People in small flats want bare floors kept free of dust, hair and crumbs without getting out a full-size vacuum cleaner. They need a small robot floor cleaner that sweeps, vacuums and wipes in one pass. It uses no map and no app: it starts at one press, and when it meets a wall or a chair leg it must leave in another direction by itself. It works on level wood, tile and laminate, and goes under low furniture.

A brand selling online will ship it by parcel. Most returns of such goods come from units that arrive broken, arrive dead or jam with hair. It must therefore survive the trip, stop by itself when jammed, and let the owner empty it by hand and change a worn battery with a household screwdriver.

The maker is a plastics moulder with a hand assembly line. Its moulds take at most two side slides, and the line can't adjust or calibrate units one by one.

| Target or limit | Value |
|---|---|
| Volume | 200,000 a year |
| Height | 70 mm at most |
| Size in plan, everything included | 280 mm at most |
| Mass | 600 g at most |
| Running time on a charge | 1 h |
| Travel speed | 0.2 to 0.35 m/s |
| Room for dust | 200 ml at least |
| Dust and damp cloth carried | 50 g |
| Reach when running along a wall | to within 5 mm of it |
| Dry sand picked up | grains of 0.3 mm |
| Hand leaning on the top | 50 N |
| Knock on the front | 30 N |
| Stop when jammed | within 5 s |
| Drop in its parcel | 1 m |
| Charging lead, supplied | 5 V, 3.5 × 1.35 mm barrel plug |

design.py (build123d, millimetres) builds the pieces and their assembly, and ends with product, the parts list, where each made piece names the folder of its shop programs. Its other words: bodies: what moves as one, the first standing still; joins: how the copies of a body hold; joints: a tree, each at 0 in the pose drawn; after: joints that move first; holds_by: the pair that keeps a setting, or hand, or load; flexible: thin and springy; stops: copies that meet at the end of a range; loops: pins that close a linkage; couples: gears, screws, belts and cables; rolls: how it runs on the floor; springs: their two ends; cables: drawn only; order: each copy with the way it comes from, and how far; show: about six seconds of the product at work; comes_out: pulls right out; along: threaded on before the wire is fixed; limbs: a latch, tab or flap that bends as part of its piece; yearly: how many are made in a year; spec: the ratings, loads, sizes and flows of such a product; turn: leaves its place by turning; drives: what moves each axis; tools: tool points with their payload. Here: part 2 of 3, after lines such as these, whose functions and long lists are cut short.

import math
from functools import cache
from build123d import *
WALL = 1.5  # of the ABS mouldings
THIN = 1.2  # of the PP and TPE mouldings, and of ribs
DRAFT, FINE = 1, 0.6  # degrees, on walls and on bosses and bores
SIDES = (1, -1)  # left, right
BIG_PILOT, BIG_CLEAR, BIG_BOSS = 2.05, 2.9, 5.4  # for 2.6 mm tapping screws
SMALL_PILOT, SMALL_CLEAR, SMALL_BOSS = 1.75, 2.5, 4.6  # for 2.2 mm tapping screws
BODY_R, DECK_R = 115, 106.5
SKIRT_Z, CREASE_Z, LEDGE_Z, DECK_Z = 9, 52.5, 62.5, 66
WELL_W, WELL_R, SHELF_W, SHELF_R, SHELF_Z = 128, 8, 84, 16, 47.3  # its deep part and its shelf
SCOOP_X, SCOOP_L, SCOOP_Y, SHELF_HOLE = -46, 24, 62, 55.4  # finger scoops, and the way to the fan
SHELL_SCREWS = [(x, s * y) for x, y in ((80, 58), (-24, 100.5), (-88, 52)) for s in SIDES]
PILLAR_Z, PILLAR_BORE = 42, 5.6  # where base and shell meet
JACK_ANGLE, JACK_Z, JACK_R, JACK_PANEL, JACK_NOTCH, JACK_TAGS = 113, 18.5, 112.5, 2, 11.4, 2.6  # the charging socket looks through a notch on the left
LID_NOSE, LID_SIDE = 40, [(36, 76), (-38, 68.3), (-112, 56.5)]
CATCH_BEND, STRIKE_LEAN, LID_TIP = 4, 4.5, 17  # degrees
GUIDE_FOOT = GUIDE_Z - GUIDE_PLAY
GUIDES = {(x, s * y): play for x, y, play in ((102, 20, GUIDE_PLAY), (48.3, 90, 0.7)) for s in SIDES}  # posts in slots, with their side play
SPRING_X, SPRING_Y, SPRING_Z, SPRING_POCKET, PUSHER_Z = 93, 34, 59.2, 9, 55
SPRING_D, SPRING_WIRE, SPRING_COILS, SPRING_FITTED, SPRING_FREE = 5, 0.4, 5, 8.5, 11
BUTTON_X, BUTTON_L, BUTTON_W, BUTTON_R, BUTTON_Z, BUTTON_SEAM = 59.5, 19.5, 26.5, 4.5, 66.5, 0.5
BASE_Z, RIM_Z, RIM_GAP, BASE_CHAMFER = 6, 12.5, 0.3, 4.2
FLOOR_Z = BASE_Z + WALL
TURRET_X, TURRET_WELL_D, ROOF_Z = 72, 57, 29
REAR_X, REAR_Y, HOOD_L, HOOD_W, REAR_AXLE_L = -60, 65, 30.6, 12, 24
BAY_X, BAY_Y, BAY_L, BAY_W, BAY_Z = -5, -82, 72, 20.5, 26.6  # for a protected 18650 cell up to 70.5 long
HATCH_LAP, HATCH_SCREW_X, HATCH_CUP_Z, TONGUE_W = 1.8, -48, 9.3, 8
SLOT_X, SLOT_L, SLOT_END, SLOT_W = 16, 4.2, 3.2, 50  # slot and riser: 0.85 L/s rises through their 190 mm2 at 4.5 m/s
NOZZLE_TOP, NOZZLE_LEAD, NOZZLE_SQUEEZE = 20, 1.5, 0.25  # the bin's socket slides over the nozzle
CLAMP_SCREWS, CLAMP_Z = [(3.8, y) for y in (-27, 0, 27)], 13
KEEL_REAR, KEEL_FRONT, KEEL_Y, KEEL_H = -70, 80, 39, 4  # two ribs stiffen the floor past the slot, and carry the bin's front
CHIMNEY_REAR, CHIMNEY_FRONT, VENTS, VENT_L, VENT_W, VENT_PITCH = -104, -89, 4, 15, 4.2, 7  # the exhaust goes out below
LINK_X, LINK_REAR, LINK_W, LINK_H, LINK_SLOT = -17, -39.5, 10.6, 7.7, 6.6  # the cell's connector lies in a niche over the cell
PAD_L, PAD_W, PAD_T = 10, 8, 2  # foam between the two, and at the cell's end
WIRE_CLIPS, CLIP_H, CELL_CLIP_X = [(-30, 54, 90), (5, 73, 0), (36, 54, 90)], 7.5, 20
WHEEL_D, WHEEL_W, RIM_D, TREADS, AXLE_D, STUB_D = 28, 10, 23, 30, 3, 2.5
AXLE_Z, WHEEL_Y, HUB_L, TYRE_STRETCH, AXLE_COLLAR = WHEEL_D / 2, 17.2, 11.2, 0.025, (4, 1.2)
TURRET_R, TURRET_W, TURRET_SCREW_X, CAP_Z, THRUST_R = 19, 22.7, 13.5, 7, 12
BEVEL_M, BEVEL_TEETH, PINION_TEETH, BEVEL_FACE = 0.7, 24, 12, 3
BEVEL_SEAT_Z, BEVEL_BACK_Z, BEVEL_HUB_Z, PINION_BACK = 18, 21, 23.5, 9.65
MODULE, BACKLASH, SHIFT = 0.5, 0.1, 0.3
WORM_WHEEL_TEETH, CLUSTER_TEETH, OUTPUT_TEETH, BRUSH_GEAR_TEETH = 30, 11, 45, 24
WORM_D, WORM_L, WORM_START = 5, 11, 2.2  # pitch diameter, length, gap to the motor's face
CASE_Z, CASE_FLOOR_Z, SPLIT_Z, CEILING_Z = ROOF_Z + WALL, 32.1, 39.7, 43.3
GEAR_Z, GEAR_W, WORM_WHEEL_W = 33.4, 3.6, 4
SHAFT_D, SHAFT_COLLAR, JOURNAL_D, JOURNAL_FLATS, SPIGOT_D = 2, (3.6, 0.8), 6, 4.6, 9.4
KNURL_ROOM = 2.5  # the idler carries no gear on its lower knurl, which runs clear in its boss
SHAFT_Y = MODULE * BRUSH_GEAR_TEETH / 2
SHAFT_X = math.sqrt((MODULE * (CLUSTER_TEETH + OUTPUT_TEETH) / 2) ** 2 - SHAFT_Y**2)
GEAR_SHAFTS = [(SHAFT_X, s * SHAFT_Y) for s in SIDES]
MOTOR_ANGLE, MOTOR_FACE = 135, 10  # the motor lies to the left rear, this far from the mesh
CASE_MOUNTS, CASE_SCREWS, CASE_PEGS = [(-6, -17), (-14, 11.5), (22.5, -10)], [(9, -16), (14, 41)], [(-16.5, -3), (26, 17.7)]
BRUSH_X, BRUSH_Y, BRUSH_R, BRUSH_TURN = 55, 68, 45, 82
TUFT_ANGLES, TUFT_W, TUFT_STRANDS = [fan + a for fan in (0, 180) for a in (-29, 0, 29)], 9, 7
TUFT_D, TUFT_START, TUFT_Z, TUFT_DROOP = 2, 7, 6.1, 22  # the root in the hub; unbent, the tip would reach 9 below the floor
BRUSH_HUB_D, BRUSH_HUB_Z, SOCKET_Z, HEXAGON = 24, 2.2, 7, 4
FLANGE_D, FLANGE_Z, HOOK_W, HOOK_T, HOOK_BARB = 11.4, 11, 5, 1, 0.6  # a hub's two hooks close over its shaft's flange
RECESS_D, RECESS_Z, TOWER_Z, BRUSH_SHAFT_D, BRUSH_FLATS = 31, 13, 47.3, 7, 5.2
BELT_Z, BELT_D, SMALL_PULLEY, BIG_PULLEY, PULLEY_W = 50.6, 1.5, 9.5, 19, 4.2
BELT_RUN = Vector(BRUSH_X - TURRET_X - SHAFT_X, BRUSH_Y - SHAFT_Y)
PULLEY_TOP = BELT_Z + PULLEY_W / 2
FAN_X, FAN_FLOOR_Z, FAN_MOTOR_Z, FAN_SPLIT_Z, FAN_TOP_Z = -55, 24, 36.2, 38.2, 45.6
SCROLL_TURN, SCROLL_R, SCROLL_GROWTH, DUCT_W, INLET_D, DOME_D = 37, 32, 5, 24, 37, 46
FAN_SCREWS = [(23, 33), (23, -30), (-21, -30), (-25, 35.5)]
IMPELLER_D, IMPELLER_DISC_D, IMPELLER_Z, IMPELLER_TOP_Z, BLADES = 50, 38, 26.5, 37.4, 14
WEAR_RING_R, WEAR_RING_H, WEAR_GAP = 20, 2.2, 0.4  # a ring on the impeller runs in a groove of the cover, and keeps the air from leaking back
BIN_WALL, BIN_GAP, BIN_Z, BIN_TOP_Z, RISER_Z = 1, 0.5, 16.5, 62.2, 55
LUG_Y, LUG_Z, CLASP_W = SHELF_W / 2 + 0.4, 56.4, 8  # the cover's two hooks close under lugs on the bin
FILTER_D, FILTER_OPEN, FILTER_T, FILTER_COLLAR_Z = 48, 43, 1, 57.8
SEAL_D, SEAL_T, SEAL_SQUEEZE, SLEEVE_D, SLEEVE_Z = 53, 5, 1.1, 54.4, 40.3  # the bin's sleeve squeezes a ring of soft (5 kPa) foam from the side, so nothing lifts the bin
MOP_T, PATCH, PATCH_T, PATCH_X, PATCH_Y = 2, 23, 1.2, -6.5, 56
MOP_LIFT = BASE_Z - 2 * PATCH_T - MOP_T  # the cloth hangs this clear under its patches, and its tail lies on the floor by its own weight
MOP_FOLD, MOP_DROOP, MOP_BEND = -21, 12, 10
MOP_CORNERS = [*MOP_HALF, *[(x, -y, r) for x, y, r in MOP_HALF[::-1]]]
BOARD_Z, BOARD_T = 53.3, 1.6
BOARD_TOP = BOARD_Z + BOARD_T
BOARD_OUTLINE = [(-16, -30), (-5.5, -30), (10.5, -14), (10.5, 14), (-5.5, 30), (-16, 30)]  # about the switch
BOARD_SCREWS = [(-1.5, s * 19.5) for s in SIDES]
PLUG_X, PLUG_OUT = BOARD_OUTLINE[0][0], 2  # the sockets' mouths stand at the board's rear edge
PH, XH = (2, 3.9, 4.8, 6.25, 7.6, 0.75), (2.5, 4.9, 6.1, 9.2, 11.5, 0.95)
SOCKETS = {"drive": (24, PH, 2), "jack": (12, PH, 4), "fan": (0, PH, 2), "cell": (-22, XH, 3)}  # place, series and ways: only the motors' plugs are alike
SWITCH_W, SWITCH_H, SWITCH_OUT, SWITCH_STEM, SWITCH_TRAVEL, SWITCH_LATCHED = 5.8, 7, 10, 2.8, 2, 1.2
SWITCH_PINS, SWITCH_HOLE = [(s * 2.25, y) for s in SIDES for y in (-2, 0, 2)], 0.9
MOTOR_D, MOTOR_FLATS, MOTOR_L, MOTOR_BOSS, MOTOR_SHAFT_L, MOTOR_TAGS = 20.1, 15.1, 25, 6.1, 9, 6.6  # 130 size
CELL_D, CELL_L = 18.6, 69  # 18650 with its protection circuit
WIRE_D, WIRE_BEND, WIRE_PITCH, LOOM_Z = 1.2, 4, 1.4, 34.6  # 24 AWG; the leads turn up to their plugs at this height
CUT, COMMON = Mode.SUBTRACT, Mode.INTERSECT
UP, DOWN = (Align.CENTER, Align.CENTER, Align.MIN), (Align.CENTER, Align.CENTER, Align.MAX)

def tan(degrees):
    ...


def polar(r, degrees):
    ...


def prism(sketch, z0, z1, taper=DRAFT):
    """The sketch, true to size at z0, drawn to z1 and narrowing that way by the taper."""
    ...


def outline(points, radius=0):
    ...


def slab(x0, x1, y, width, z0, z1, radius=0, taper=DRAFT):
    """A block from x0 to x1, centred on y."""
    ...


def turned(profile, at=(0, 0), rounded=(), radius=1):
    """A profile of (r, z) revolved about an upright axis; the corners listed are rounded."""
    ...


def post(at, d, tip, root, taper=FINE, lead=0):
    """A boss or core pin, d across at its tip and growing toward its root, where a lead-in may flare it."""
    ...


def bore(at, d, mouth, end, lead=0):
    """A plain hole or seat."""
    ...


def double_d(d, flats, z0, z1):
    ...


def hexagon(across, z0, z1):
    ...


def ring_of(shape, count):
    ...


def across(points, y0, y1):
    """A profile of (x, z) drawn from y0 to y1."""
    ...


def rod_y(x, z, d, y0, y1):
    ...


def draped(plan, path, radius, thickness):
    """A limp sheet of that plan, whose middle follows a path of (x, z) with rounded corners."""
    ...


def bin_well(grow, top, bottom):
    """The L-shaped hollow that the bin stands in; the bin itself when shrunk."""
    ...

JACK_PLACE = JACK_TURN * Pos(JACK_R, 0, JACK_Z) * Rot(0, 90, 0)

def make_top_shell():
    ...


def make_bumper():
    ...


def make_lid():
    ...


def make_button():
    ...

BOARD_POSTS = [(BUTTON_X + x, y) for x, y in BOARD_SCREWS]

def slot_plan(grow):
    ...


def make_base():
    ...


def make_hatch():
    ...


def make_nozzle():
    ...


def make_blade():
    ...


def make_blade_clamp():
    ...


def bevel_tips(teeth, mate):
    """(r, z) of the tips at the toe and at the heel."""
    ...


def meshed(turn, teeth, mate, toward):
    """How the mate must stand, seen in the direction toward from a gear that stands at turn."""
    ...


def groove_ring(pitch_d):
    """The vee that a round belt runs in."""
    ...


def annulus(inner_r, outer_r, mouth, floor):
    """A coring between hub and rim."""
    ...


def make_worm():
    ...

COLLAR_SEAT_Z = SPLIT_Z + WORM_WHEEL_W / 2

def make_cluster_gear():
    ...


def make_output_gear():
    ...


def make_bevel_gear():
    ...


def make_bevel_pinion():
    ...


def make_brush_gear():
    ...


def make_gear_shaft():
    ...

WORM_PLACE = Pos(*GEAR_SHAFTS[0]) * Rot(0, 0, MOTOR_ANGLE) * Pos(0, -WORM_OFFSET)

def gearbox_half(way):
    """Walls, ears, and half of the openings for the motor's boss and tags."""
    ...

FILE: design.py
@cache
def make_gear_case():
    seats = list(zip(GEAR_SHAFTS, (GEAR_Z - 0.1, COLLAR_SEAT_Z - 0.1)))  # under the cluster gear, and under the idler's collar
    with BuildPart() as case:
        add(gearbox_half(-1))
        add(post((0, 0), SPIGOT_D - 0.15, BEVEL_HUB_Z + 0.2, CASE_Z))  # pilots in the base and carries the turret
        add(post((0, 0), 8.4, GEAR_Z - 0.1, CASE_FLOOR_Z))
        add([post(at, 4, top, CASE_FLOOR_Z) for at, top in seats])  # the idler's clears the output gear
        add([post(at, SMALL_BOSS, SPLIT_Z - 7, SPLIT_Z - WALL) for at in CASE_SCREWS])
        add([post(at, 1.7, SPLIT_Z + WALL, SPLIT_Z, 2) for at in CASE_PEGS])
        add(post((0, 0), JOURNAL_D + 0.03, BEVEL_HUB_Z, GEAR_Z - 0.1, lead=0.3), mode=CUT)
        add([post(at, SHAFT_D + 0.15, CASE_Z, top, 0.5, 0.3) for at, top in seats], mode=CUT)
        add(post(GEAR_SHAFTS[1], KNURL_ROOM, GEAR_Z, COLLAR_SEAT_Z, 0.5), mode=CUT)
        add([bore(at, SMALL_PILOT, SPLIT_Z, SPLIT_Z - 7, 0.3) for at in CASE_SCREWS], mode=CUT)
    return case.part


@cache
def make_gear_cover():
    thrust_z, ring_z = COLLAR_SEAT_Z + SHAFT_COLLAR[1] + 0.15, SPLIT_Z + 0.6
    with BuildPart() as cover:
        add(gearbox_half(1))
        add(post((0, 0), JOURNAL_D + 3, ring_z, CEILING_Z))
        add([post(at, 4.4, thrust_z, CEILING_Z) for at in GEAR_SHAFTS])
        add(post((0, 0), JOURNAL_D + 0.05, CEILING_Z, ring_z, lead=0.3), mode=CUT)
        add([bore(at, SHAFT_D + 0.2, thrust_z, CEILING_Z + WALL, 0.3) for at in GEAR_SHAFTS], mode=CUT)
        add([bore(at, SMALL_CLEAR, SPLIT_Z, SPLIT_Z + WALL) for at in CASE_SCREWS], mode=CUT)
        add([bore(at, 1.9, SPLIT_Z, SPLIT_Z + WALL, 0.2) for at in CASE_PEGS], mode=CUT)
    return cover.part


# Turret and wheels

TURRET_TOP = ROOF_Z - 0.4
TURRET_SCREWS = [(s * TURRET_SCREW_X, 0) for s in SIDES]
CAP_FLOOR, TURRET_PILOT_Z = AXLE_Z - 3.5, AXLE_Z + 6


def turret_block(inset, z):
    with BuildSketch() as plan:
        Circle(TURRET_R - inset)
        Rectangle(2 * TURRET_R, TURRET_W - 2 * inset, mode=COMMON)
    return prism(plan.sketch, AXLE_Z, z, FINE)


def axle_bearing():
    return rod_y(0, AXLE_Z, AXLE_D + 0.2, -TURRET_W, TURRET_W)


@cache
def make_turret():
    with BuildPart() as turret:
        add(turret_block(0, TURRET_TOP))
        add(turret_block(WALL, TURRET_TOP - WALL), mode=CUT)
        ring = turned([(THRUST_R - 1, TURRET_TOP), (THRUST_R + 1, TURRET_TOP), (THRUST_R + 0.8, ROOF_Z), (THRUST_R - 0.8, ROOF_Z)])
        add([ring & slab(-TURRET_R, TURRET_R, s * 6, 6, TURRET_TOP, ROOF_Z, taper=0) for s in SIDES])  # four dry friction pads
        add(post((0, 0), SPIGOT_D + 3, BEVEL_BACK_Z + 0.3, TURRET_TOP - WALL))
        add([post(at, SMALL_BOSS, AXLE_Z, TURRET_TOP - WALL) for at in TURRET_SCREWS])
        add(ring_of(slab(TURRET_SCREW_X + 1.7, TURRET_R - 1, 0, 1, AXLE_Z, TURRET_TOP - WALL, taper=-FINE), 2))  # ties the bosses to the wall
        add(post((0, 0), SPIGOT_D + 0.1, BEVEL_BACK_Z, TURRET_TOP, lead=0.3), mode=CUT)
        add([bore(at, SMALL_PILOT, AXLE_Z, TURRET_PILOT_Z, 0.3) for at in TURRET_SCREWS], mode=CUT)
        add([post(at, 2.4, TURRET_PILOT_Z + THIN, TURRET_TOP) for at in TURRET_SCREWS], mode=CUT)
        add(axle_bearing(), mode=CUT)
    return turret.part


def cap_body(inset):
    """A shallow lid with a hump round the pinion."""
    hump = slab(-7.5 + inset, 7.5 - inset, 0, TURRET_W - 2 * inset, AXLE_Z, CAP_Z + inset, taper=FINE)
    return turret_block(inset, CAP_FLOOR + inset).fuse(hump.fillet(3.5 - inset, hump.edges().group_by(Axis.Z)[0].filter_by(Axis.Y))).clean()


@cache
def make_turret_cap():
    with BuildPart() as cap:
        add(cap_body(0))
        add(cap_body(WALL), mode=CUT)
        add([post(at, 7, AXLE_Z, CAP_FLOOR + WALL) for at in TURRET_SCREWS])
        add([bore(at, 4.6, CAP_FLOOR, AXLE_Z - THIN) for at in TURRET_SCREWS], mode=CUT)
        add([bore(at, SMALL_CLEAR, CAP_FLOOR, AXLE_Z) for at in TURRET_SCREWS], mode=CUT)
        add(axle_bearing(), mode=CUT)
    return cap.part


def drive_axle_profile():
    """A knurled stub and a shoulder for each wheel, and a collar that the pinion is pressed against."""
    shoulder, end, stub = WHEEL_Y - HUB_L / 2, WHEEL_Y + HUB_L / 2, STUB_D / 2
    half = [(AXLE_D / 2, shoulder - 0.15), (AXLE_D / 2 - 0.1, shoulder), (stub, shoulder), (stub, end - 0.4), (stub - 0.3, end), (0, end)]
    seat, (collar_d, collar_t) = -bevel_tips(PINION_TEETH, BEVEL_TEETH)[0][1], AXLE_COLLAR
    collar = [(AXLE_D / 2, seat), (collar_d / 2, seat), (collar_d / 2, seat + collar_t), (AXLE_D / 2, seat + collar_t)]
    return [*[(r, -z) for r, z in half[::-1]], *collar, *half]


@cache
def make_drive_axle():
    with BuildPart() as axle:
        add(turned(drive_axle_profile()))
    return axle.part


def rim_line():
    """The hub's outside, with the ridge that keeps the tyre on."""
    r, half = RIM_D / 2, WHEEL_W / 2
    return [(r - 0.1, -half), (r, -1.2), (r + 0.5, -0.6), (r + 0.5, 0.6), (r, 1.2), (r - 0.1, half)]


def wheel_hub(hole, lead):
    r, half = RIM_D / 2, WHEEL_W / 2
    with BuildPart() as hub:
        add(turned([(0, -HUB_L / 2), (2.8, -HUB_L / 2), (2.9, -WALL / 2), (r - 1.4, -WALL / 2), (r - 1.3, -half), *rim_line(), (r - 1.3, half), (r - 1.4, WALL / 2), (2.9, WALL / 2), (2.8, HUB_L / 2), (0, HUB_L / 2)]))
        add([rib for s in SIDES for rib in ring_of(slab(2.5, r - 1, 0, 1, 0, s * (half - 1.5)), 5)])
        add(bore((0, 0), hole, HUB_L / 2, -HUB_L / 2, lead), mode=CUT)
    return hub.part


@cache
def make_drive_hub():
    return wheel_hub(STUB_D - 0.03, 0.1)


@cache
def make_free_hub():
    return wheel_hub(AXLE_D + 0.2, 0.3)


@cache
def make_tyre():
    r, half = WHEEL_D / 2, WHEEL_W / 2
    with BuildPart() as tyre:
        inside = [(x * (1 - TYRE_STRETCH), z) for x, z in rim_line()]
        add(turned([*inside, (r - 1, half), (r - 0.1, half - 2.5), (r, 0), (r - 0.1, 2.5 - half), (r - 1, -half)]))
        add([tread for s in SIDES for tread in ring_of(slab(r - 0.7, r + 1, 0, 0.9, s * 0.5, s * half, taper=-DRAFT), TREADS)], mode=CUT)
    return tyre.part


# Side brushes

BRUSH_SHAFT_TOP = PULLEY_TOP - THIN
BRUSH_CORE_Z = BRUSH_SHAFT_TOP - 7
SOCKET_TOP = RECESS_Z - 0.5


@cache
def make_brush_shaft():
    shoulder = TOWER_Z + 0.15
    with BuildPart() as shaft:
        add(post((0, 0), BRUSH_SHAFT_D, shoulder, RECESS_Z - 0.2))
        add(bore((0, 0), FLANGE_D - 1.5, RECESS_Z - 0.2, FLANGE_Z))  # thrust collar
        add(bore((0, 0), FLANGE_D, FLANGE_Z, FLANGE_Z - THIN))
        add(post((0, 0), 8, SOCKET_Z, FLANGE_Z - THIN))
        add(double_d(BRUSH_SHAFT_D - 0.4, BRUSH_FLATS, shoulder, BRUSH_SHAFT_TOP))
        add(hexagon(HEXAGON, SOCKET_Z, SOCKET_TOP), mode=CUT)
        add(post((0, 0), 3.1, BRUSH_CORE_Z, SOCKET_TOP, 0.5), mode=CUT)
        add(bore((0, 0), SMALL_PILOT, BRUSH_SHAFT_TOP, BRUSH_CORE_Z, 0.3), mode=CUT)
    return shaft.part


@cache
def make_brush_pulley():
    seat, rim_z, r = TOWER_Z + 0.15, BELT_Z - PULLEY_W / 2, BIG_PULLEY / 2
    with BuildPart() as pulley:
        add(bore((0, 0), 2 * r + 1.7, rim_z, PULLEY_TOP))
        add(post((0, 0), 9.6, seat, rim_z))
        add(groove_ring(BIG_PULLEY), mode=CUT)
        add([annulus(4.8, r - 2, PULLEY_TOP, BELT_Z + 0.6), annulus(4.9, r - 2, rim_z, BELT_Z - 0.6)], mode=CUT)
        add(ring_of(slab(4, r - 1.5, 0, 1, BELT_Z, PULLEY_TOP, taper=0), 4))
        add(double_d(BRUSH_SHAFT_D - 0.32, BRUSH_FLATS + 0.08, seat, BRUSH_SHAFT_TOP), mode=CUT)
        add(bore((0, 0), SMALL_CLEAR, PULLEY_TOP, BRUSH_SHAFT_TOP), mode=CUT)
    return pulley.part


TUFT_AXIS = Pos(TUFT_START, 0, TUFT_Z) * Rot(0, TUFT_DROOP, 0)
TUFT_PLACES = [Rot(0, 0, a) for a in TUFT_ANGLES]
TUFT_ROOT = 5.8  # its length in the hub


def hook(edge, z, root, way, width):
    """A snap arm that runs up (way 1) or down (-1) from its root, with its barb toward -x behind an edge at (edge, z)."""
    face, tip = edge + 0.1, edge - HOOK_BARB
    barb = [(face, -0.05), (tip, 0.45), (tip, 0.7), (face + 0.1, 1.6), (face + HOOK_T - 0.1, 1.6)]
    return across([(face - 0.07, root), *[(x, z + way * rise) for x, rise in barb], (face + HOOK_T, root)], -width / 2, width / 2)


def hook_window(edge, z, mouth, way, width):
    """The opening through which the barb's back is moulded."""
    face, tip = edge + 0.1, edge - HOOK_BARB
    return across([(face - 0.09, mouth), (face, z - way * 0.05), (tip, z + way * 0.45), (tip - 0.3, z + way * 0.45), (tip - 0.45, mouth)], -width / 2, width / 2)


HUB_HOOKS = [Rot(0, 0, s * 90) for s in SIDES]


def hub_windows():
    return [place * hook_window(FLANGE_D / 2, FLANGE_Z, BRUSH_HUB_Z, 1, HOOK_W) for place in HUB_HOOKS]


def tuft_sectors(profile, angle):
    """A profile of (r, z), revolved through that angle to each side of both fans of tufts."""
    wedge = prism(outline([(0, 0), polar(BRUSH_HUB_D, -angle), polar(BRUSH_HUB_D, angle)]), 0, RECESS_Z, 0)
    return ring_of(turned(profile) & wedge, 2)


def hub_corings():
    """They follow the slope of the tufts' holes from below."""
    return tuft_sectors([(1.5, 0), (10.8, 0), (10.8, BRUSH_HUB_Z), (3, SOCKET_Z - THIN - 0.3), (1.5, SOCKET_Z - THIN - 0.3)], 36)


def brush_hub_blank():
    r, z, top = BRUSH_HUB_D / 2, BRUSH_HUB_Z, RECESS_Z - 3
    block = [(3, z + 1), (r - 1, z + 1), (r - 1, TUFT_Z + 0.5), (TUFT_START + 0.6, TUFT_Z + 1.9), (4.7, TUFT_Z + 1.9), (4.5, SOCKET_Z - 0.3), (3, SOCKET_Z - 0.3)]
    with BuildPart() as hub:
        rim = [(r - 0.2, z), (r, top), (r - THIN, top), (r - THIN - 0.15, z + 2)]
        add(turned([(0, SOCKET_Z - THIN), (2, SOCKET_Z - THIN), (2.1, z + 0.6), (r - 5, z + 0.6), (r - 4, z), *rim, (3.6, z + 2), (3.5, SOCKET_Z), (0, SOCKET_Z)], rounded=(5,)))
        add(tuft_sectors(block, 46))
        add(hub_corings(), mode=CUT)
        add(hexagon(HEXAGON - 0.15, SOCKET_Z, SOCKET_TOP - 0.5))
        add([place * hook(FLANGE_D / 2, FLANGE_Z, z + 1.5, 1, HOOK_W) for place in HUB_HOOKS])
        add(hub_windows(), mode=CUT)
    return hub.part


@cache
def make_brush_hub():
    with BuildPart() as hub:
        add(brush_hub_blank())
        add([place * TUFT_AXIS * Rot(0, 90, 0) * bore((0, 0), TUFT_D, TUFT_ROOT + 1, 0) for place in TUFT_PLACES], mode=CUT)  # blind, for the staples
    return hub.part


@cache
def make_tuft():
    root, thickness, pitch, split = (TUFT_AXIS * Pos(TUFT_ROOT - 0.6, 0, 0)).position, 1, TUFT_W / TUFT_STRANDS, 0.4
    half = lambda t: TUFT_D / 2 - 0.2 + t * (TUFT_W / 2 - TUFT_D / 2 + 0.2)
    points = [(root.X - 1, -half(0))]
    for k in range(TUFT_STRANDS):
        y = k * pitch - TUFT_W / 2
        points += [(BRUSH_R, y + 0.12), (BRUSH_R, y + pitch - 0.12)]
        if k < TUFT_STRANDS - 1:
            points.append((root.X + split * (BRUSH_R - root.X), (y + pitch) * half(split) / half(1)))
    path = [(root.X, root.Z), (root.X + (root.Z - thickness / 2) / tan(TUFT_DROOP), thickness / 2), (BRUSH_R + 1, thickness / 2)]
    with BuildPart() as tuft:
        add(TUFT_AXIS * Rot(0, 90, 0) * bore((0, 0), TUFT_D + 0.1, TUFT_ROOT, 0))
        add(draped(outline([*points, (root.X - 1, half(0))]), path, BRUSH_R, thickness))
    return tuft.part


@cache
def make_belt():
    r1, r2, span = SMALL_PULLEY / 2, BIG_PULLEY / 2, BELT_RUN.length
    slope = math.asin((r1 - r2) / span)
    near, far = (r1 * math.sin(slope), r1 * math.cos(slope)), (span + r2 * math.sin(slope), r2 * math.cos(slope))
    with BuildPart() as belt:
        with BuildLine() as middle:
            Line(near, far)
            ThreePointArc(far, (span + r2, 0), (far[0], -far[1]))
            Line((far[0], -far[1]), (near[0], -near[1]))
            ThreePointArc((near[0], -near[1]), (-r1, 0), near)
        with BuildSketch(Plane(origin=(*near, 0), z_dir=(math.cos(slope), -math.sin(slope), 0))):
            Circle(BELT_D / 2)
        sweep(path=middle.wire())
    return belt.part


# Fan, about its axis


def scroll_plan(grow):
    """A two-centre spiral and the duct that leaves it toward the rear."""
    first, second = SCROLL_R + grow, SCROLL_R + SCROLL_GROWTH + grow
    near, far, inner = 2, 2 - SCROLL_GROWTH, SCROLL_R + SCROLL_GROWTH - DUCT_W - grow
    cos, sin = polar(1, SCROLL_TURN)
    end = lambda y: ((CHIMNEY_REAR - FAN_X - grow + y * sin) / cos, y)
    tongue, corner = (near - math.sqrt(first**2 - inner**2), inner), polar(second, 45)
    with BuildSketch() as plan:
        with BuildLine():
            ThreePointArc(tongue, (near, -first), (near + first, 0))
            ThreePointArc((near + first, 0), (far + corner[0], corner[1]), (far, second))
            Polyline((far, second), end(second), end(inner), tongue)
        make_face()
    return Rot(0, 0, SCROLL_TURN) * plan.sketch


def chimney_plan(grow):
    """The end of the duct, where the air turns down."""
    return scroll_plan(grow) & outline([(-BODY_R, -BODY_R), (CHIMNEY_FRONT - FAN_X + grow, -BODY_R), (CHIMNEY_FRONT - FAN_X + grow, BODY_R), (-BODY_R, BODY_R)])


def fan_ears(z0, z1):
    ears = []
    for at in FAN_SCREWS:
        with BuildSketch() as ear:
            SlotCenterPoint(Vector(at) * 0.85, at, 7)
        ears.append(prism(ear.sketch, z0, z1, 0))
    return ears


def motor_tower(grow, top):
    """Grips the fan motor by its flats."""
    with BuildSketch() as plan:
        Circle(MOTOR_D / 2 + 0.02 + grow)
        Rectangle(MOTOR_FLATS + 0.04 + 2 * grow, 2 * MOTOR_D, mode=COMMON)
    return prism(plan.sketch, top, FAN_FLOOR_Z, -FINE)


@cache
def make_fan_housing():
    floor = FAN_FLOOR_Z + WALL
    with BuildPart() as housing:
        add(prism(scroll_plan(WALL), FAN_SPLIT_Z, FAN_FLOOR_Z))
        add(fan_ears(FAN_SPLIT_Z - WALL, FAN_SPLIT_Z))
        add(prism(scroll_plan(0), FAN_SPLIT_Z, floor), mode=CUT)
        add(prism(chimney_plan(-0.4), floor, FAN_FLOOR_Z, 0), mode=CUT)
        add(motor_tower(THIN, FAN_MOTOR_Z + WALL))
        add(motor_tower(0, FAN_MOTOR_Z), mode=CUT)
        add(bore((0, 0), MOTOR_BOSS + 0.1, FAN_MOTOR_Z, FAN_MOTOR_Z + WALL, 0.3), mode=CUT)
        add([bore(at, BIG_CLEAR, FAN_SPLIT_Z - WALL, FAN_SPLIT_Z) for at in FAN_SCREWS], mode=CUT)
    return housing.part


def fan_dome(inset):
    return post((0, 0), DOME_D - 2 * inset, FAN_TOP_Z - inset, FAN_SPLIT_Z)


def curved_strip(inner, middle, outer, width):
    """A vane or spoke through three points given as (radius, angle)."""
    with BuildSketch() as strip:
        with BuildLine() as line:
            ThreePointArc(*[polar(*p) for p in (inner, middle, outer)])
        SlotArc(line.edge(), width)
    return strip.sketch


@cache
def make_fan_cover():
    top, under = FAN_TOP_Z, FAN_TOP_Z - WALL
    with BuildPart() as cover:
        add(prism(scroll_plan(WALL), FAN_SPLIT_Z, FAN_SPLIT_Z + WALL, 0))
        add(fan_ears(FAN_SPLIT_Z, FAN_SPLIT_Z + WALL))
        add(prism(scroll_plan(-0.15), FAN_SPLIT_Z, FAN_SPLIT_Z - 1, 0) - prism(scroll_plan(-1.15), FAN_SPLIT_Z, FAN_SPLIT_Z - 1, 0))  # locating lip
        add(fan_dome(0))
        add(fan_dome(WALL), mode=CUT)
        add(post((0, 0), 2 * (WEAR_RING_R - WEAR_GAP) - 0.05, IMPELLER_TOP_Z - 0.4, under))  # the neck dips into the impeller's ring
        add(post((0, 0), INLET_D - 0.3, top, IMPELLER_TOP_Z - 0.4), mode=CUT)
        add(ring_of(prism(curved_strip((3, 0), (11.5, 38), (INLET_D / 2 + 0.3, 52), THIN), under, top, 0), 7))  # finger guard
        add([bore((0, 0), 8.4, top, under), Pos(0, 0, under) * disc(24, WALL, 24 - 2 * THIN)])
        add(bore((0, 0), 5.8, top, under), mode=CUT)
        add([bore(at, BIG_CLEAR, FAN_SPLIT_Z, FAN_SPLIT_Z + WALL) for at in FAN_SCREWS], mode=CUT)
    return cover.part


IMPELLER_HUB, IMPELLER_PASSING, FAN_SHAFT_TOP = (FAN_MOTOR_Z + 2.2, FAN_TOP_Z - 2.2), 3, FAN_MOTOR_Z + MOTOR_SHAFT_L


@cache
def make_impeller():
    r, disc_r, z, top, (hub_z, hub_top) = IMPELLER_D / 2, IMPELLER_DISC_D / 2, IMPELLER_Z, IMPELLER_TOP_Z, IMPELLER_HUB
    vane = curved_strip((16, 0), (20, -8), (r - 0.8, -21), THIN)
    eye = post((0, 0), 2 * disc_r + 0.4, z, top, IMPELLER_PASSING)  # a vane tapers up inside it, and down outside
    on_disc, under_ring = prism(vane, z + THIN, top - THIN) & eye, prism(vane, top - THIN, z + THIN) - eye
    with BuildPart() as impeller:
        dome = [(disc_r - 0.1, z), (disc_r, z + THIN), (14, z + THIN), (13.7, hub_z + 0.9), (2.4, hub_top - 1.4), (2.3, FAN_SHAFT_TOP + 1)]
        add(turned([(0, hub_z), (2.3, hub_z), (2.4, hub_top - 2.6), (12.5, hub_z), (12.8, z), *dome, (0, FAN_SHAFT_TOP + 1)]))
        ring_r, ring_top = WEAR_RING_R, top + WEAR_RING_H
        add(turned([(ring_r, top - THIN), (r, top - THIN), (r - 0.1, top), (ring_r + 1.15, top), (ring_r + 1.1, ring_top), (ring_r + 0.05, ring_top)]))  # shroud and wear ring
        add(ring_of(on_disc.fuse(under_ring), BLADES))
        add(bore((0, 0), SHAFT_D - 0.06, hub_z, FAN_SHAFT_TOP, 0.25), mode=CUT)  # blind: it stops on the shaft's end
    return impeller.part


def disc(d, thickness, hole=0):
    with BuildPart() as part:
        with BuildSketch():
            Circle(d / 2)
            if hole:
                Circle(hole / 2, mode=CUT)
        extrude(amount=thickness)
    return part.part


def make_fan_seal():
    return disc(SEAL_D, SEAL_T, DOME_D)


# Dust bin and mop

FILTER_Z = FILTER_COLLAR_Z - 3.5  # the collar's rim stands over the riser's top, clear of the dust
CLASPS = [Pos(SCOOP_X, 0) * Rot(0, 0, s * 90) for s in SIDES]


def clasp_windows():
    return [place * hook_window(LUG_Y, LUG_Z, BIN_TOP_Z + BIN_WALL, -1, CLASP_W) for place in CLASPS]


def bin_body(inset):
    return bin_well(-BIN_GAP - inset, BIN_TOP_Z, BIN_Z + inset)


def riser(grow):
    """The socket for the nozzle, and the tube over it that keeps the dust in."""
    roof = NOZZLE_TOP + 0.3
    return [prism(slot_plan(THIN - NOZZLE_SQUEEZE + grow), roof + grow, BIN_Z, -FINE), prism(slot_plan(grow), RISER_Z, roof, -FINE / 2)]


@cache
def make_bin():
    filter_at, grip_d = (FAN_X, 0), SEAL_D - 2 * SEAL_SQUEEZE
    with BuildPart() as room:
        add(bin_body(BIN_WALL))
        add(riser(BIN_WALL), mode=CUT)
        add(post(filter_at, FILTER_D + 3, FILTER_COLLAR_Z, SHELF_Z + BIN_WALL), mode=CUT)
    with BuildPart() as dust_bin:
        add(bin_body(0))
        add(room.part, mode=CUT)
        add([*riser(0), prism(slot_plan(THIN + 0.3), BIN_Z, BIN_Z + 0.6, 40)], mode=CUT)
        add([place * slab(LUG_Y - 1.5, LUG_Y + 0.05, 0, 3, BIN_TOP_Z, LUG_Z, taper=FINE) for place in CLASPS])
        add(post(filter_at, SLEEVE_D, SLEEVE_Z, SHELF_Z))
        add(post(filter_at, grip_d - 0.1, SHELF_Z, SLEEVE_Z, lead=SEAL_SQUEEZE + 0.15), mode=CUT)
        add(post(filter_at, FILTER_D + 0.4, FILTER_Z, FILTER_COLLAR_Z), mode=CUT)
        add(bore(filter_at, FILTER_OPEN, FILTER_Z, SHELF_Z), mode=CUT)
        add(post(filter_at, FILTER_D + 0.4, FILTER_Z - BIN_WALL, SHELF_Z), mode=CUT)  # leaves a ledge under the felt
        add([Pos(*filter_at) * Rot(0, 0, a) * slab(-FILTER_OPEN / 2 - 1, FILTER_OPEN / 2 + 1, 0, BIN_WALL, FILTER_Z - BIN_WALL, FILTER_Z, taper=0) for a in (0, 60, 120)])
    return dust_bin.part


def bin_plan(inset):
    with BuildPart() as body:
        add(bin_body(inset))
    return Pos(0, 0, -BIN_TOP_Z) * body.faces().sort_by(Axis.Z)[-1]


@cache
def make_bin_cover():
    with BuildPart() as cover:
        add(prism(bin_plan(0), BIN_TOP_Z, BIN_TOP_Z + BIN_WALL, 0))
        add([body & slab(-BODY_R, BODY_R, 0, 2 * BODY_R, BIN_TOP_Z, BIN_TOP_Z - 2.8, taper=0) for body in bin_body(BIN_WALL + 0.05)])  # plug lip
        add(prism(bin_plan(2 * BIN_WALL), BIN_TOP_Z, BIN_TOP_Z - 3, 0), mode=CUT)
        for place in CLASPS:
            add(place * slab(LUG_Y - 6, LUG_Y + 1.6, 0, CLASP_W + 10, BIN_TOP_Z, BIN_TOP_Z + BIN_WALL, 1.5, 0))  # the bin is lifted by a pinch on the hooks under these tabs
            add(place * hook(LUG_Y, LUG_Z, BIN_TOP_Z + 0.5, -1, CLASP_W))
        add(clasp_windows(), mode=CUT)
    return cover.part


def make_filter():
    """Open needle felt that passes 1000 L/s a square metre at 200 Pa: it takes 130 Pa of the fan's 250."""
    return disc(FILTER_D, FILTER_T)


@cache
def make_filter_ring():
    z = FILTER_Z + FILTER_T - 0.15
    with BuildPart() as ring:
        add(post((0, 0), FILTER_D + 0.48, z, FILTER_COLLAR_Z))
        add(bore((0, 0), FILTER_OPEN + 1, FILTER_COLLAR_Z, z), mode=CUT)
        add([slab(-FILTER_D / 2 + 1, FILTER_D / 2 - 1, 0, WALL, FILTER_COLLAR_Z, end) for end in (z, BIN_TOP_Z)])  # a grip, on which the cover bears
    return ring.part


def make_mop():
    low, high = MOP_T / 2, MOP_T / 2 + MOP_LIFT
    with BuildSketch() as plan:
        Polygon(*[corner[:2] for corner in MOP_CORNERS], align=None)
        for x, y, radius in MOP_CORNERS:
            fillet(plan.vertices().sort_by_distance((x, y))[0], radius)
    path = [(SLOT_X, high), (MOP_FOLD, high), (MOP_FOLD - MOP_LIFT / tan(MOP_DROOP), low), (-BODY_R, low)]
    with BuildPart() as mop:
        add(draped(plan.sketch, path, MOP_BEND + MOP_T / 2, MOP_T))
    return mop.part


def make_patch():
    with BuildPart() as patch:
        Box(PATCH, PATCH, PATCH_T, align=UP)
    return patch.part


# Electrics and bought parts


def header_pins(name):
    """From the middle of the socket's mouth; pin 1 comes first."""
    _, (pitch, _, _, back, _, _), ways = SOCKETS[name]
    return [(back, (k - (ways - 1) / 2) * pitch) for k in range(ways)]


def socket_size(name):
    """Length, width and height."""
    _, (pitch, beyond, height, _, length, _), ways = SOCKETS[name]
    return length, (ways - 1) * pitch + beyond, height


def make_board():
    with BuildPart() as board:
        add(prism(outline(BOARD_OUTLINE), 0, BOARD_T, 0))
        with Locations(*BOARD_SCREWS):
            Hole(SMALL_CLEAR / 2)
        with Locations(*SWITCH_PINS):
            Hole(SWITCH_HOLE / 2)
        for name, (place, series, _) in SOCKETS.items():
            with Locations(*[(PLUG_X + x, place + y) for x, y in header_pins(name)]):
                Hole(series[-1] / 2)
    return board.part


def make_spring():
    return disc(SPRING_D, SPRING_FITTED, SPRING_D - 2 * SPRING_WIRE)


def make_motor():
    """Plus on its marked tag, the one toward -x, turns it clockwise as seen from the shaft's end."""
    with BuildPart() as motor:
        for d, flats, z0, z1 in ((MOTOR_D, MOTOR_FLATS, 0, 5 - MOTOR_L), (MOTOR_D - 1, MOTOR_FLATS - 1, 5 - MOTOR_L, -MOTOR_L)):
            with BuildSketch(Plane.XY.offset(z0)):
                Circle(d / 2)
                Rectangle(d + 1, flats, mode=COMMON)
            extrude(amount=z1 - z0)
        fillet(motor.faces().sort_by(Axis.Z)[-1].edges(), 0.9)
        Cylinder(MOTOR_BOSS / 2, 1.6, align=UP)
        Cylinder(SHAFT_D / 2 + 0.02, 5.2, mode=CUT)
        with Locations((0, 0, -MOTOR_L)):
            Cylinder(MOTOR_BOSS / 2, 1.5, align=DOWN)
            with Locations((-MOTOR_TAGS, 0), (MOTOR_TAGS, 0)):
                Box(0.4, 2, 3, align=DOWN)
    return motor.part


def make_motor_shaft():
    with BuildPart() as shaft:
        with Locations((0, 0, -2.5)):
            Cylinder(SHAFT_D / 2, MOTOR_SHAFT_L + 2.5, align=UP)
        chamfer(shaft.edges().group_by(Axis.Z)[-1], 0.2)
    return shaft.part


def make_switch():
    with BuildPart() as body:
        Box(SWITCH_W, SWITCH_W, SWITCH_H, align=UP)
        with Locations(*SWITCH_PINS):
            Box(0.3, 0.6, BOARD_T + 1, align=DOWN)
        with Locations((0, 0, SWITCH_H)):
            Box(SWITCH_STEM + 0.2, SWITCH_STEM + 0.2, 3, mode=CUT)
        with Locations((0, 0, SWITCH_H - 0.7)):
            Box(SWITCH_STEM + 1.2, SWITCH_STEM + 1.2, SWITCH_TRAVEL + 1.2, align=DOWN, mode=CUT)
    return body.part


def make_switch_stem():
    with BuildPart() as stem:
        with Locations((0, 0, SWITCH_H - 1.75)):
            Box(SWITCH_STEM + 1, SWITCH_STEM + 1, 1, align=UP)
            Box(SWITCH_STEM, SWITCH_STEM, SWITCH_OUT - SWITCH_H + 1.75, align=UP)
    return stem.part


def make_header(name, in_line=False):
    """A socket for a board or a lead, hanging from z = 0, with its mouth toward -x and a keyway."""
    length, width, height = socket_size(name)
    with BuildPart() as header:
        add(slab(0, length, 0, width, 0, -height, taper=0))
        add(slab(0, 5, 0, width - 1.1, -0.7, 0.7 - height, taper=0), mode=CUT)
        add(slab(0, 4, 0, 1.2, -height / 2, -height, taper=0), mode=CUT)
        if not in_line:
            with Locations(*header_pins(name)):
                Box(0.5, 0.5, 3.4, align=UP)
    return header.part


def make_plug(name):
    _, width, height = socket_size(name)
    with BuildPart() as plug:
        add(slab(0, 5, 0, width - 1.1, -0.7, 0.7 - height, taper=0))
        add(slab(-PLUG_OUT, 0, 0, width, -0.2, 0.2 - height, taper=0))
        add(slab(0, 3.8, 0, 1, -height / 2, 0.2 - height, taper=0))
    return plug.part


def make_jack():
    with BuildPart() as jack:
        Cylinder(4, 12, align=DOWN)
        Box(8, 7.3, 24, mode=COMMON)
        Cylinder(5.1, 1.5, align=UP)
        chamfer(jack.edges().group_by(Axis.Z)[-1], 0.5)
        with Locations((0, 0, 1.5)):
            Cylinder(1.95, 9, align=DOWN, mode=CUT)  # for a 3.5 x 1.35 barrel plug
        with Locations((0, 0, -7.5)):
            Cylinder(0.65, 8, align=UP)
        with Locations(*[(0, y, -12) for y in (-JACK_TAGS, 0, JACK_TAGS)]):
            Box(1.6, 0.3, 5, align=DOWN)
    return jack.part


def make_jack_nut():
    with BuildPart() as nut:
        with BuildSketch(Plane.XY.offset(-JACK_PANEL)):
            RegularPolygon(5, 6, major_radius=False)
            Circle(4, mode=CUT)
        extrude(amount=-2)
    return nut.part


def make_cell():
    with BuildPart() as cell:
        Cylinder(CELL_D / 2, CELL_L)
        fillet(cell.edges().filter_by(GeomType.CIRCLE), 0.8)
    return cell.part


def make_cell_pad():
    with BuildPart() as pad:
        with BuildSketch():
            RectangleRounded(PAD_L, PAD_W, 1)
        extrude(amount=PAD_T)
    return pad.part


def make_screw(d, length):
    head_r, head_h = 0.95 * d, 0.83 * d
    with BuildPart() as screw:
        add(turned([(0, -length), (0.1 * d, -length), (d / 2, 0.8 * d - length), (d / 2, 0), (head_r, 0), (head_r, 0.48 * d), (0.64 * d, head_h), (0, head_h)]))
        with Locations((0, 0, head_h)):
            for turn in (0, 90):
                Box(d, 0.22 * d, 0.45 * d, rotation=(0, 0, turn), align=DOWN, mode=CUT)
    return screw.part


def make_flange_screw():
    with BuildPart() as screw:
        add(make_screw(2.2, 6.5))
        add(disc(7.5, 0.6))
    return screw.part

def make_rear_axle():
    with BuildPart() as axle:
        Cylinder(AXLE_D / 2, REAR_AXLE_L, align=UP)
        chamfer(axle.edges().filter_by(GeomType.CIRCLE), 0.3)
    return axle.part


# Places

TURRET, FAN, BUTTON = Pos(TURRET_X, 0), Pos(FAN_X, 0), Pos(BUTTON_X, 0)
FLIP, ALONG_Y = Rot(180, 0, 0), Rot(-90, 0, 0)
DRIVE_MOTOR = TURRET * WORM_PLACE * Pos(MOTOR_FACE, 0, SPLIT_Z) * Rot(0, -90, 0) * Rot(0, 0, 90)
FAN_MOTOR = Pos(FAN_X, 0, FAN_MOTOR_Z) * Rot(0, 0, 90)
CLUSTER_TURN = MOTOR_ANGLE - 90 + 180 / WORM_WHEEL_TEETH
OUTPUT_TURN = meshed(CLUSTER_TURN, CLUSTER_TEETH, OUTPUT_TEETH, math.degrees(math.atan2(-SHAFT_Y, -SHAFT_X)))
PINION_TURN = (OUTPUT_TURN + 90) * BEVEL_TEETH / PINION_TEETH + 180 / PINION_TEETH
WORM_TURN = 180 - 360 * (MOTOR_FACE - WORM_START) / (math.pi * MODULE)
AXLE = Pos(TURRET_X, 0, AXLE_Z) * ALONG_Y
WHEELS = [AXLE * Pos(0, 0, -WHEEL_Y), AXLE * Pos(0, 0, WHEEL_Y) * FLIP, *[Pos(REAR_X, s * REAR_Y, AXLE_Z) * ALONG_Y for s in SIDES]]
BRUSHES = [Pos(BRUSH_X, s * BRUSH_Y) * Rot(0, 0, s * BRUSH_TURN) for s in SIDES]
BELT_TURN = math.degrees(math.atan2(BELT_RUN.Y, BELT_RUN.X))
PLUGS = {name: BUTTON * Pos(PLUG_X, y, BOARD_Z) for name, (y, _, _) in SOCKETS.items()}
CELL_Z = BAY_Z - CELL_D / 2 - 0.05
BAY_END = Pos(BAY_X - (BAY_L - 0.8) / 2 - (BAY_Z + 1 - CELL_Z) * tan(DRAFT), BAY_Y, CELL_Z) * Rot(0, 90 + DRAFT, 0)
LINK_TOP = BAY_Z + LINK_H - 0.3
LINK_Z = LINK_TOP - XH[2]  # the connector's underside
LINK = Pos(LINK_X, BAY_Y, LINK_TOP) * Rot(0, 0, 180)

if __name__ == "__main__":
    long_screw, small_screw = make_screw(2.6, 10), make_screw(2.2, 6.5)
    motor, motor_shaft, patch, header, plug = make_motor(), make_motor_shaft(), make_patch(), make_header("fan"), make_plug("fan")
    assembly = Compound(children=[
        Pos(0, 0, 0) * make_base(),  # Base-1
        Pos(0, 0, 0) * make_top_shell(),  # Top shell-1
        Pos(0, 0, 0) * make_bumper(),  # Bumper-1
        Pos(0, 0, 0) * make_lid(),  # Lid-1
        BUTTON * make_button(),  # Button-1
        *[Pos(SPRING_X, s * SPRING_Y, SPRING_Z) * Rot(0, 90, 0) * make_spring() for s in SIDES],  # Bumper spring
        *[Pos(*at, GUIDE_FOOT) * FLIP * make_flange_screw() for at in GUIDES],  # Bumper screw
        *[Pos(*at, PILLAR_Z - WALL) * FLIP * long_screw for at in SHELL_SCREWS],  # Shell screw
        Pos(0, 0, 0) * make_hatch(),  # Battery hatch-1
        Pos(HATCH_SCREW_X, BAY_Y, HATCH_CUP_Z - THIN) * FLIP * small_screw,  # Hatch screw-1
        Pos(BAY_X + PAD_T / 2, BAY_Y, CELL_Z) * Rot(0, 90, 0) * make_cell(),  # Cell-1
        Pos(0, 0, 0) * make_nozzle(),  # Nozzle-1
        Pos(0, 0, 0) * make_blade(),  # Scraper blade-1
        Pos(0, 0, 0) * make_blade_clamp(),  # Blade clamp-1
        *[Pos(*at, CLAMP_Z + THIN) * small_screw for at in CLAMP_SCREWS],  # Clamp screw
        TURRET * make_gear_case(),  # Gear case-1
        TURRET * make_gear_cover(),  # Gear cover-1
        *[TURRET * Pos(*at, SPLIT_Z + WALL) * small_screw for at in CASE_SCREWS],  # Case screw
        *[TURRET * Pos(*at, SPLIT_Z + WALL) * long_screw for at in CASE_MOUNTS],  # Gearbox screw
        DRIVE_MOTOR * motor,  # Drive motor-1
        DRIVE_MOTOR * motor_shaft,  # Drive motor shaft-1
        DRIVE_MOTOR * Pos(0, 0, WORM_START) * Rot(0, 0, WORM_TURN) * make_worm(),  # Worm-1
        *[TURRET * Pos(*at) * make_gear_shaft() for at in GEAR_SHAFTS],  # Gear shaft
        TURRET * Pos(*GEAR_SHAFTS[0]) * Rot(0, 0, CLUSTER_TURN) * make_cluster_gear(),  # Cluster gear-1
        TURRET * Rot(0, 0, OUTPUT_TURN) * make_output_gear(),  # Output gear-1
        *[TURRET * Pos(*at) * Rot(0, 0, turn) * make_brush_gear() for at, turn in zip(GEAR_SHAFTS, (0, meshed(0, BRUSH_GEAR_TEETH, BRUSH_GEAR_TEETH, -90)))],  # Brush gear
        TURRET * make_turret(),  # Turret-1
        TURRET * make_turret_cap(),  # Turret cap-1
        *[TURRET * Pos(*at, AXLE_Z - THIN) * FLIP * small_screw for at in TURRET_SCREWS],  # Turret screw
        TURRET * Rot(0, 0, OUTPUT_TURN) * make_bevel_gear(),  # Bevel gear-1
        TURRET * Pos(0, 0, BEVEL_SEAT_Z) * FLIP * small_screw,  # Bevel screw-1
        AXLE * make_drive_axle(),  # Drive axle-1
        AXLE * Rot(0, 0, PINION_TURN) * FLIP * make_bevel_pinion(),  # Bevel pinion-1
        *[place * make_drive_hub() for place in WHEELS[:2]],  # Drive hub
        *[place * make_free_hub() for place in WHEELS[2:]],  # Free hub
        *[place * make_tyre() for place in WHEELS],  # Tyre
        *[place * Pos(0, 0, -REAR_AXLE_L / 2) * make_rear_axle() for place in WHEELS[2:]],  # Rear axle
        *[place * make_brush_shaft() for place in BRUSHES],  # Brush shaft
        *[place * make_brush_pulley() for place in BRUSHES],  # Brush pulley
        *[place * Pos(0, 0, PULLEY_TOP) * small_screw for place in BRUSHES],  # Pulley screw
        *[TURRET * Pos(SHAFT_X, s * SHAFT_Y, BELT_Z) * Rot(0, 0, s * BELT_TURN) * make_belt() for s in SIDES],  # Belt
        *[place * make_brush_hub() for place in BRUSHES],  # Brush hub
        *[place * tuft * make_tuft() for place in BRUSHES for tuft in TUFT_PLACES],  # Tuft
        FAN * make_fan_housing(),  # Fan housing-1
        FAN * make_fan_cover(),  # Fan cover-1
        *[FAN * Pos(*at, FAN_SPLIT_Z + WALL) * long_screw for at in FAN_SCREWS],  # Fan screw
        FAN_MOTOR * motor,  # Fan motor-1
        FAN_MOTOR * motor_shaft,  # Fan motor shaft-1
        FAN * make_impeller(),  # Impeller-1
        Pos(FAN_X, 0, FAN_SPLIT_Z + WALL) * make_fan_seal(),  # Fan seal-1
        Pos(0, 0, 0) * make_bin(),  # Dust bin-1
        Pos(0, 0, 0) * make_bin_cover(),  # Bin cover-1
        Pos(FAN_X, 0, FILTER_Z) * make_filter(),  # Filter-1
        FAN * make_filter_ring(),  # Filter ring-1
        *[Pos(PATCH_X, s * PATCH_Y, BASE_Z - PATCH_T) * patch for s in SIDES],  # Hook patch
        *[Pos(PATCH_X, s * PATCH_Y, BASE_Z - 2 * PATCH_T) * patch for s in SIDES],  # Loop patch
        Pos(0, 0, 0) * make_mop(),  # Mop cloth-1
        BUTTON * Pos(0, 0, BOARD_Z) * make_board(),  # Board-1
        *[Pos(*at, BOARD_TOP) * small_screw for at in BOARD_POSTS],  # Board screw
        BUTTON * Pos(0, 0, BOARD_TOP) * make_switch(),  # Start switch-1
        BUTTON * Pos(0, 0, BOARD_TOP) * make_switch_stem(),  # Start switch stem-1
        *[PLUGS[name] * header for name in ("drive", "fan")],  # Header
        *[PLUGS[name] * plug for name in ("drive", "fan")],  # Plug
        PLUGS["jack"] * make_header("jack"),  # Charge header-1
        PLUGS["jack"] * make_plug("jack"),  # Charge plug-1
        PLUGS["cell"] * make_header("cell"),  # Cell header-1
        PLUGS["cell"] * make_plug("cell"),  # Cell plug-1
        LINK * make_header("cell", in_line=True),  # Lead socket-1
        LINK * make_plug("cell"),  # Lead plug-1
        *[place * make_cell_pad() for place in (Pos(LINK_X - XH[4] / 2, BAY_Y, LINK_Z - PAD_T), BAY_END)],  # Cell pad
        JACK_PLACE * make_jack(),  # Charging socket-1
        JACK_PLACE * make_jack_nut(),  # Socket nut-1
    ])


def copies(name, count):
    return [f"{name}-{k + 1}" for k in range(count)]


def made(name, material, finish, **more):
    return {name: {"folder": name.lower().replace(" ", "_"), "material": material, "finish": finish, **more}}


def hinge(name, on, at, axis):
    return {"name": name, "type": "hinge", "on": on, "moves": name, "at": list(at), "axis": list(axis)}


def put(names, way=None, travel=30, **more):
    return {"put": [names] if isinstance(names, str) else names, **({"from": list(way), "travel": travel} if way else {}), **more}


def wheel_group(name, hub, tyre, *more):
    return {"group": name, "steps": [put(hub), put(tyre, LEFT, 12), *more]}


def wire(colour, corners):
    """A lead that is bent round each of its corners."""
    at = [Vector(corner) for corner in corners]
    ways = [(b - a).normalized() for a, b in zip(at, at[1:])]
    points = [(at[0], ways[0])]
    for corner, before, after in zip(at[1:], ways, ways[1:]):
        back = WIRE_BEND * tan(before.get_angle(after) / 2)
        points += [(corner - before * back, before), (corner + after * back, after)]
    return {"d": WIRE_D, "finish": f"{colour} plastic", "through": [["body", list(p), list(way)] for p, way in [*points, (at[-1], ways[-1])]]}


def off_tag(place, x, y, z):
    """The start of a lead that leaves a solder tag in line with it."""
    return [(place * Pos(x, y, z - along)).position for along in (0, 6)]


def into_plug(name, pin, z=LOOM_Z):
    """The end of a lead: up from the lane behind the board, and forward into its plug."""
    end = (PLUGS[name] * Pos(-PLUG_OUT, header_pins(name)[pin][1], -socket_size(name)[2] / 2)).position
    lane = WIRE_CLIPS[-1][0]
    return [(lane, end.Y, z), (lane, end.Y, end.Z), end]


def cables():
    """Every lead lies in the base, and all but the cell's own are plugged in before the top shell goes on."""
    (rear_x, rear_y, _), (_, side_y, _), (lane, front_y, _) = WIRE_CLIPS
    to_board = [(lane - 10, side_y), (lane, side_y - 10), (lane, front_y - 4)]
    leads = []
    for pin, (colour, side) in enumerate((("red", -1), ("black", 1))):
        z = LOOM_Z + 1.6 - 2 * pin
        leads.append(wire(colour, [*off_tag(DRIVE_MOTOR, side * MOTOR_TAGS, 0, -MOTOR_L - 3), *[(54, 50, z + 1)][:1 - pin], (44, 44 - 4 * pin, z), (lane, 34, z), *into_plug("drive", 1 - pin, z)]))
        z, over_keel = FLOOR_Z + WIRE_PITCH * (1.5 - pin), KEEL_H + 0.4
        # The worm turns clockwise and the impeller the other way: the drive motor has red on its marked tag, the fan motor black
        start = [(FAN_X, -side * (MOTOR_TAGS + 0.2)), (FAN_X, -side * 13), *[[(-46, 22)], [(-44, -13), (-44, 20)]][pin]]
        keel = [(-41, KEEL_Y - 8, z), (-38, KEEL_Y, z + over_keel), (rear_x, rear_y - 5, z)]
        in_clips = [(rear_x, side_y - 10), (rear_x + 10, side_y), *to_board]
        leads.append(wire(colour, [*[(*at, z + 0.6) for at in start], *keel, *[(*at, z) for at in in_clips], *into_plug("fan", 1 - pin)]))
    for k, (colour, pin) in enumerate((("black", 0), ("white", 1), ("red", 3))):  # sleeve, its contact, and the centre pin
        z = FLOOR_Z + WIRE_PITCH * (2.5 + k)
        leads.append(wire(colour, [*off_tag(JACK_PLACE, 0, (1 - k) * JACK_TAGS, -17), (-12, side_y, z), *[(*at, z) for at in to_board], *into_plug("jack", pin)]))
    for pin, colour in enumerate(("red", "black", "white")):
        y, slot_x, z = BAY_Y - header_pins("cell")[pin][1], LINK_REAR + LINK_SLOT / 2, LINK_TOP - XH[2] / 2
        # The cell's own lead is 45 long: the cell lies beside the bay while its connector is mated and pressed into the niche
        pigtail = [(BAY_X + CELL_L / 2 - 0.5, BAY_Z + WIRE_D / 2), (LINK_X + PLUG_OUT + 15, z), (LINK_X + PLUG_OUT, z)]
        leads.append(wire(colour, [(x, y, height) for x, height in pigtail]))
        # The bight lets the socket be drawn out of the bay
        bight = [(LINK_X - XH[4], z), (slot_x, z), (slot_x, 52), (-24, 52), (-24, 41), (-12, 41), (-12, 52), (0, 52)]
        z = BAY_Z + LINK_H + WALL + WIRE_PITCH * (3 - pin)
        in_clip = [(CELL_CLIP_X - 8, BAY_Y, z), (lane, BAY_Y, z), (lane, BAY_Y + 22, z), (lane, BAY_Y + 42, z - 6)]
        leads.append(wire(colour, [*[(x, y, height) for x, height in bight], *in_clip, *into_plug("cell", pin, z - 6)]))
    return leads


ABOVE, BELOW, LEFT, RIGHT, AHEAD, BEHIND = (0, 0, 1), (0, 0, -1), (0, 1, 0), (0, -1, 0), (1, 0, 0), (-1, 0, 0)
BLACK, WHITE, GREY = "#151516 plastic", "white plastic", "#b4b7c4 plastic"
MOTOR = "small brushed DC motor 130, 3.7 V, 13000 rpm, with knurled 2 mm shaft"
SWITCH = "self-locking push switch for boards, 5.8 mm square, 30 V 0.1 A"
SOCKET = "charging socket for a 3.5 x 1.35 barrel plug, with break contact, M8 neck with nut, 12 V 1 A"
TAPE = "hook-and-loop patch 23 x 23, self-adhesive hook side and sew-on loop side"
WORM_WAY = (*polar(-1, MOTOR_ANGLE), 0)
LID_PIVOT, LID_WAY = (LID_NOSE - 0.4, 0, DECK_Z - WALL), (-math.cos(math.radians(LID_TIP)), 0, math.sin(math.radians(LID_TIP)))
JACK_WAY = tuple(Plane(JACK_PLACE).z_dir)
DRIVE = ["Drive motor-1", "Drive motor shaft-1"]
MOTOR_RATED, MOTOR_STALL, MOTOR_RPM = 0.0007, 0.0037, 10500  # N m, and the speed at the rated torque


def drive(joint, by, ratio, efficiency):
    return {"joint": joint, "by": by, "rated": MOTOR_RATED * ratio * efficiency, "peak": MOTOR_STALL * ratio * efficiency, "speed": 6 * MOTOR_RPM / ratio}


product = {
    "name": "Sweeping robot 622A",
    "yearly": 200000,
    "pieces": {
        **made("Base", "ABS", BLACK),
        **made("Top shell", "ABS", BLACK),
        **made("Bumper", "ABS", BLACK),
        **made("Lid", "ABS", BLACK),
        **made("Button", "ABS", BLACK),
        **made("Bumper spring", "stainless steel 304", "stainless steel"),
        **made("Battery hatch", "ABS", BLACK),
        **made("Nozzle", "TPE", GREY),
        **made("Scraper blade", "TPE", GREY),
        **made("Blade clamp", "ABS", BLACK),
        **made("Gear case", "acetal (POM)", BLACK),
        **made("Gear cover", "acetal (POM)", BLACK),
        **made("Worm", "PA6", WHITE),
        **made("Gear shaft", "cold-heading steel C10C", "nickel"),
        **made("Cluster gear", "acetal (POM)", WHITE),
        **made("Output gear", "PA6", WHITE),
        **made("Brush gear", "acetal (POM)", WHITE),
        **made("Turret", "ABS", BLACK),
        **made("Turret cap", "ABS", BLACK),
        **made("Bevel gear", "acetal (POM)", WHITE),
        **made("Bevel pinion", "PA6", WHITE),
        **made("Drive axle", "cold-heading steel C10C", "nickel"),
        **made("Drive hub", "ABS", BLACK),
        **made("Free hub", "ABS", BLACK),
        **made("Tyre", "TPE", "dark grey rubber"),
        **made("Brush shaft", "acetal (POM)", BLACK),
        **made("Brush pulley", "ABS", BLACK),
        **made("Brush hub", "PP", BLACK),
        **made("Fan housing", "ABS", BLACK),
        **made("Fan cover", "ABS", BLACK),
        **made("Impeller", "PP", "#e4e6ea plastic"),
        **made("Fan seal", "foam", "black foam"),
        **made("Dust bin", "PP", GREY),
        **made("Bin cover", "PP", GREY),
        **made("Filter", "felt", "white felt"),
        **made("Filter ring", "PP", BLACK),
        **made("Mop cloth", "fabric", "#d9c88a fabric"),
        **made("Cell pad", "foam", "black foam"),
        **made("Board", "FR4", "green"),
        **{name: {"bought": "TAPPING 2.6x10"} for name in ("Shell screw", "Gearbox screw", "Fan screw")},
        **{f"{name} screw": {"bought": "TAPPING 2.2x6.5"} for name in ("Hatch", "Clamp", "Case", "Turret", "Bevel", "Pulley", "Board")},
        "Bumper screw": {"bought": "washer-head tapping screw 2.2 x 6.5, head 7.5, cross recess", "material": "steel", "finish": "zinc steel", "grams": 0.45, "threads": [{"male": True, "d": 2.2, "pitch": -0.99, "from": [0, 0, 0], "to": [0, 0, -6.5]}]},
        "Rear axle": {"bought": "ISO2338 3x24"},
        **{f"{name} motor": {"bought": MOTOR, "material": "steel", "finish": "zinc steel", "grams": 16.6} for name in ("Drive", "Fan")},
        **{f"{name} motor shaft": {"bought": MOTOR, "material": "steel", "finish": "steel", "grams": 0.27} for name in ("Drive", "Fan")},
        "Cell": {"bought": "18650 lithium-ion cell 3.7 V 1200 mAh, sleeved with protection circuit and 10k NTC thermistor, 18.6 x 69 over all", "material": "steel", "finish": "#1560d8 plastic", "grams": 35},
        "Belt": {"bought": "round drive belt 1.5 mm, endless, 173 long, nitrile rubber 60 Shore A", "material": "rubber NBR", "finish": "black rubber", "grams": 0.37, "flexible": True},
        "Tuft": {"bought": "nylon bristle tuft, 0.2 mm filaments on a wire staple, 39 long", "material": "PA6", "finish": "#3a3836 plastic", "grams": 0.1, "flexible": True},
        **{name: {"bought": TAPE, "material": "fabric", "finish": "white fabric", "grams": 0.2} for name in ("Hook patch", "Loop patch")},
        "Start switch": {"bought": SWITCH, "material": "pa66", "finish": "grey plastic", "grams": 0.4},
        "Start switch stem": {"bought": SWITCH, "material": "pom", "finish": WHITE, "grams": 0.08},
        **{name: {"bought": "JST PH connector, 2 ways, 2 A, side-entry header and plug", "material": "pa66", "finish": WHITE, "grams": 0.12} for name in ("Header", "Plug")},
        **{name: {"bought": "JST PH connector, 4 ways, 2 A, side-entry header and plug", "material": "pa66", "finish": WHITE, "grams": 0.2} for name in ("Charge header", "Charge plug")},
        **{name: {"bought": "JST XH connector, 3 ways, 3 A, side-entry header and plug", "material": "pa66", "finish": WHITE, "grams": 0.3} for name in ("Cell header", "Cell plug")},
        **{name: {"bought": "in-line connector XH 2.5, 3 ways, 3 A, socket and plug", "material": "pa66", "finish": WHITE, "grams": 0.35} for name in ("Lead socket", "Lead plug")},
        "Charging socket": {"bought": SOCKET, "material": "pa6, glass-filled", "finish": BLACK, "grams": 1, "threads": [{"male": True, "d": 8, "pitch": 0.75, "from": [0, 0, -12], "to": [0, 0, 0]}]},
        "Socket nut": {"bought": SOCKET, "material": "brass, nickel-plated", "finish": "nickel", "grams": 0.6, "threads": [{"male": False, "d": 8, "pitch": 0.75, "from": [0, 0, -4], "to": [0, 0, -2]}]},
    },
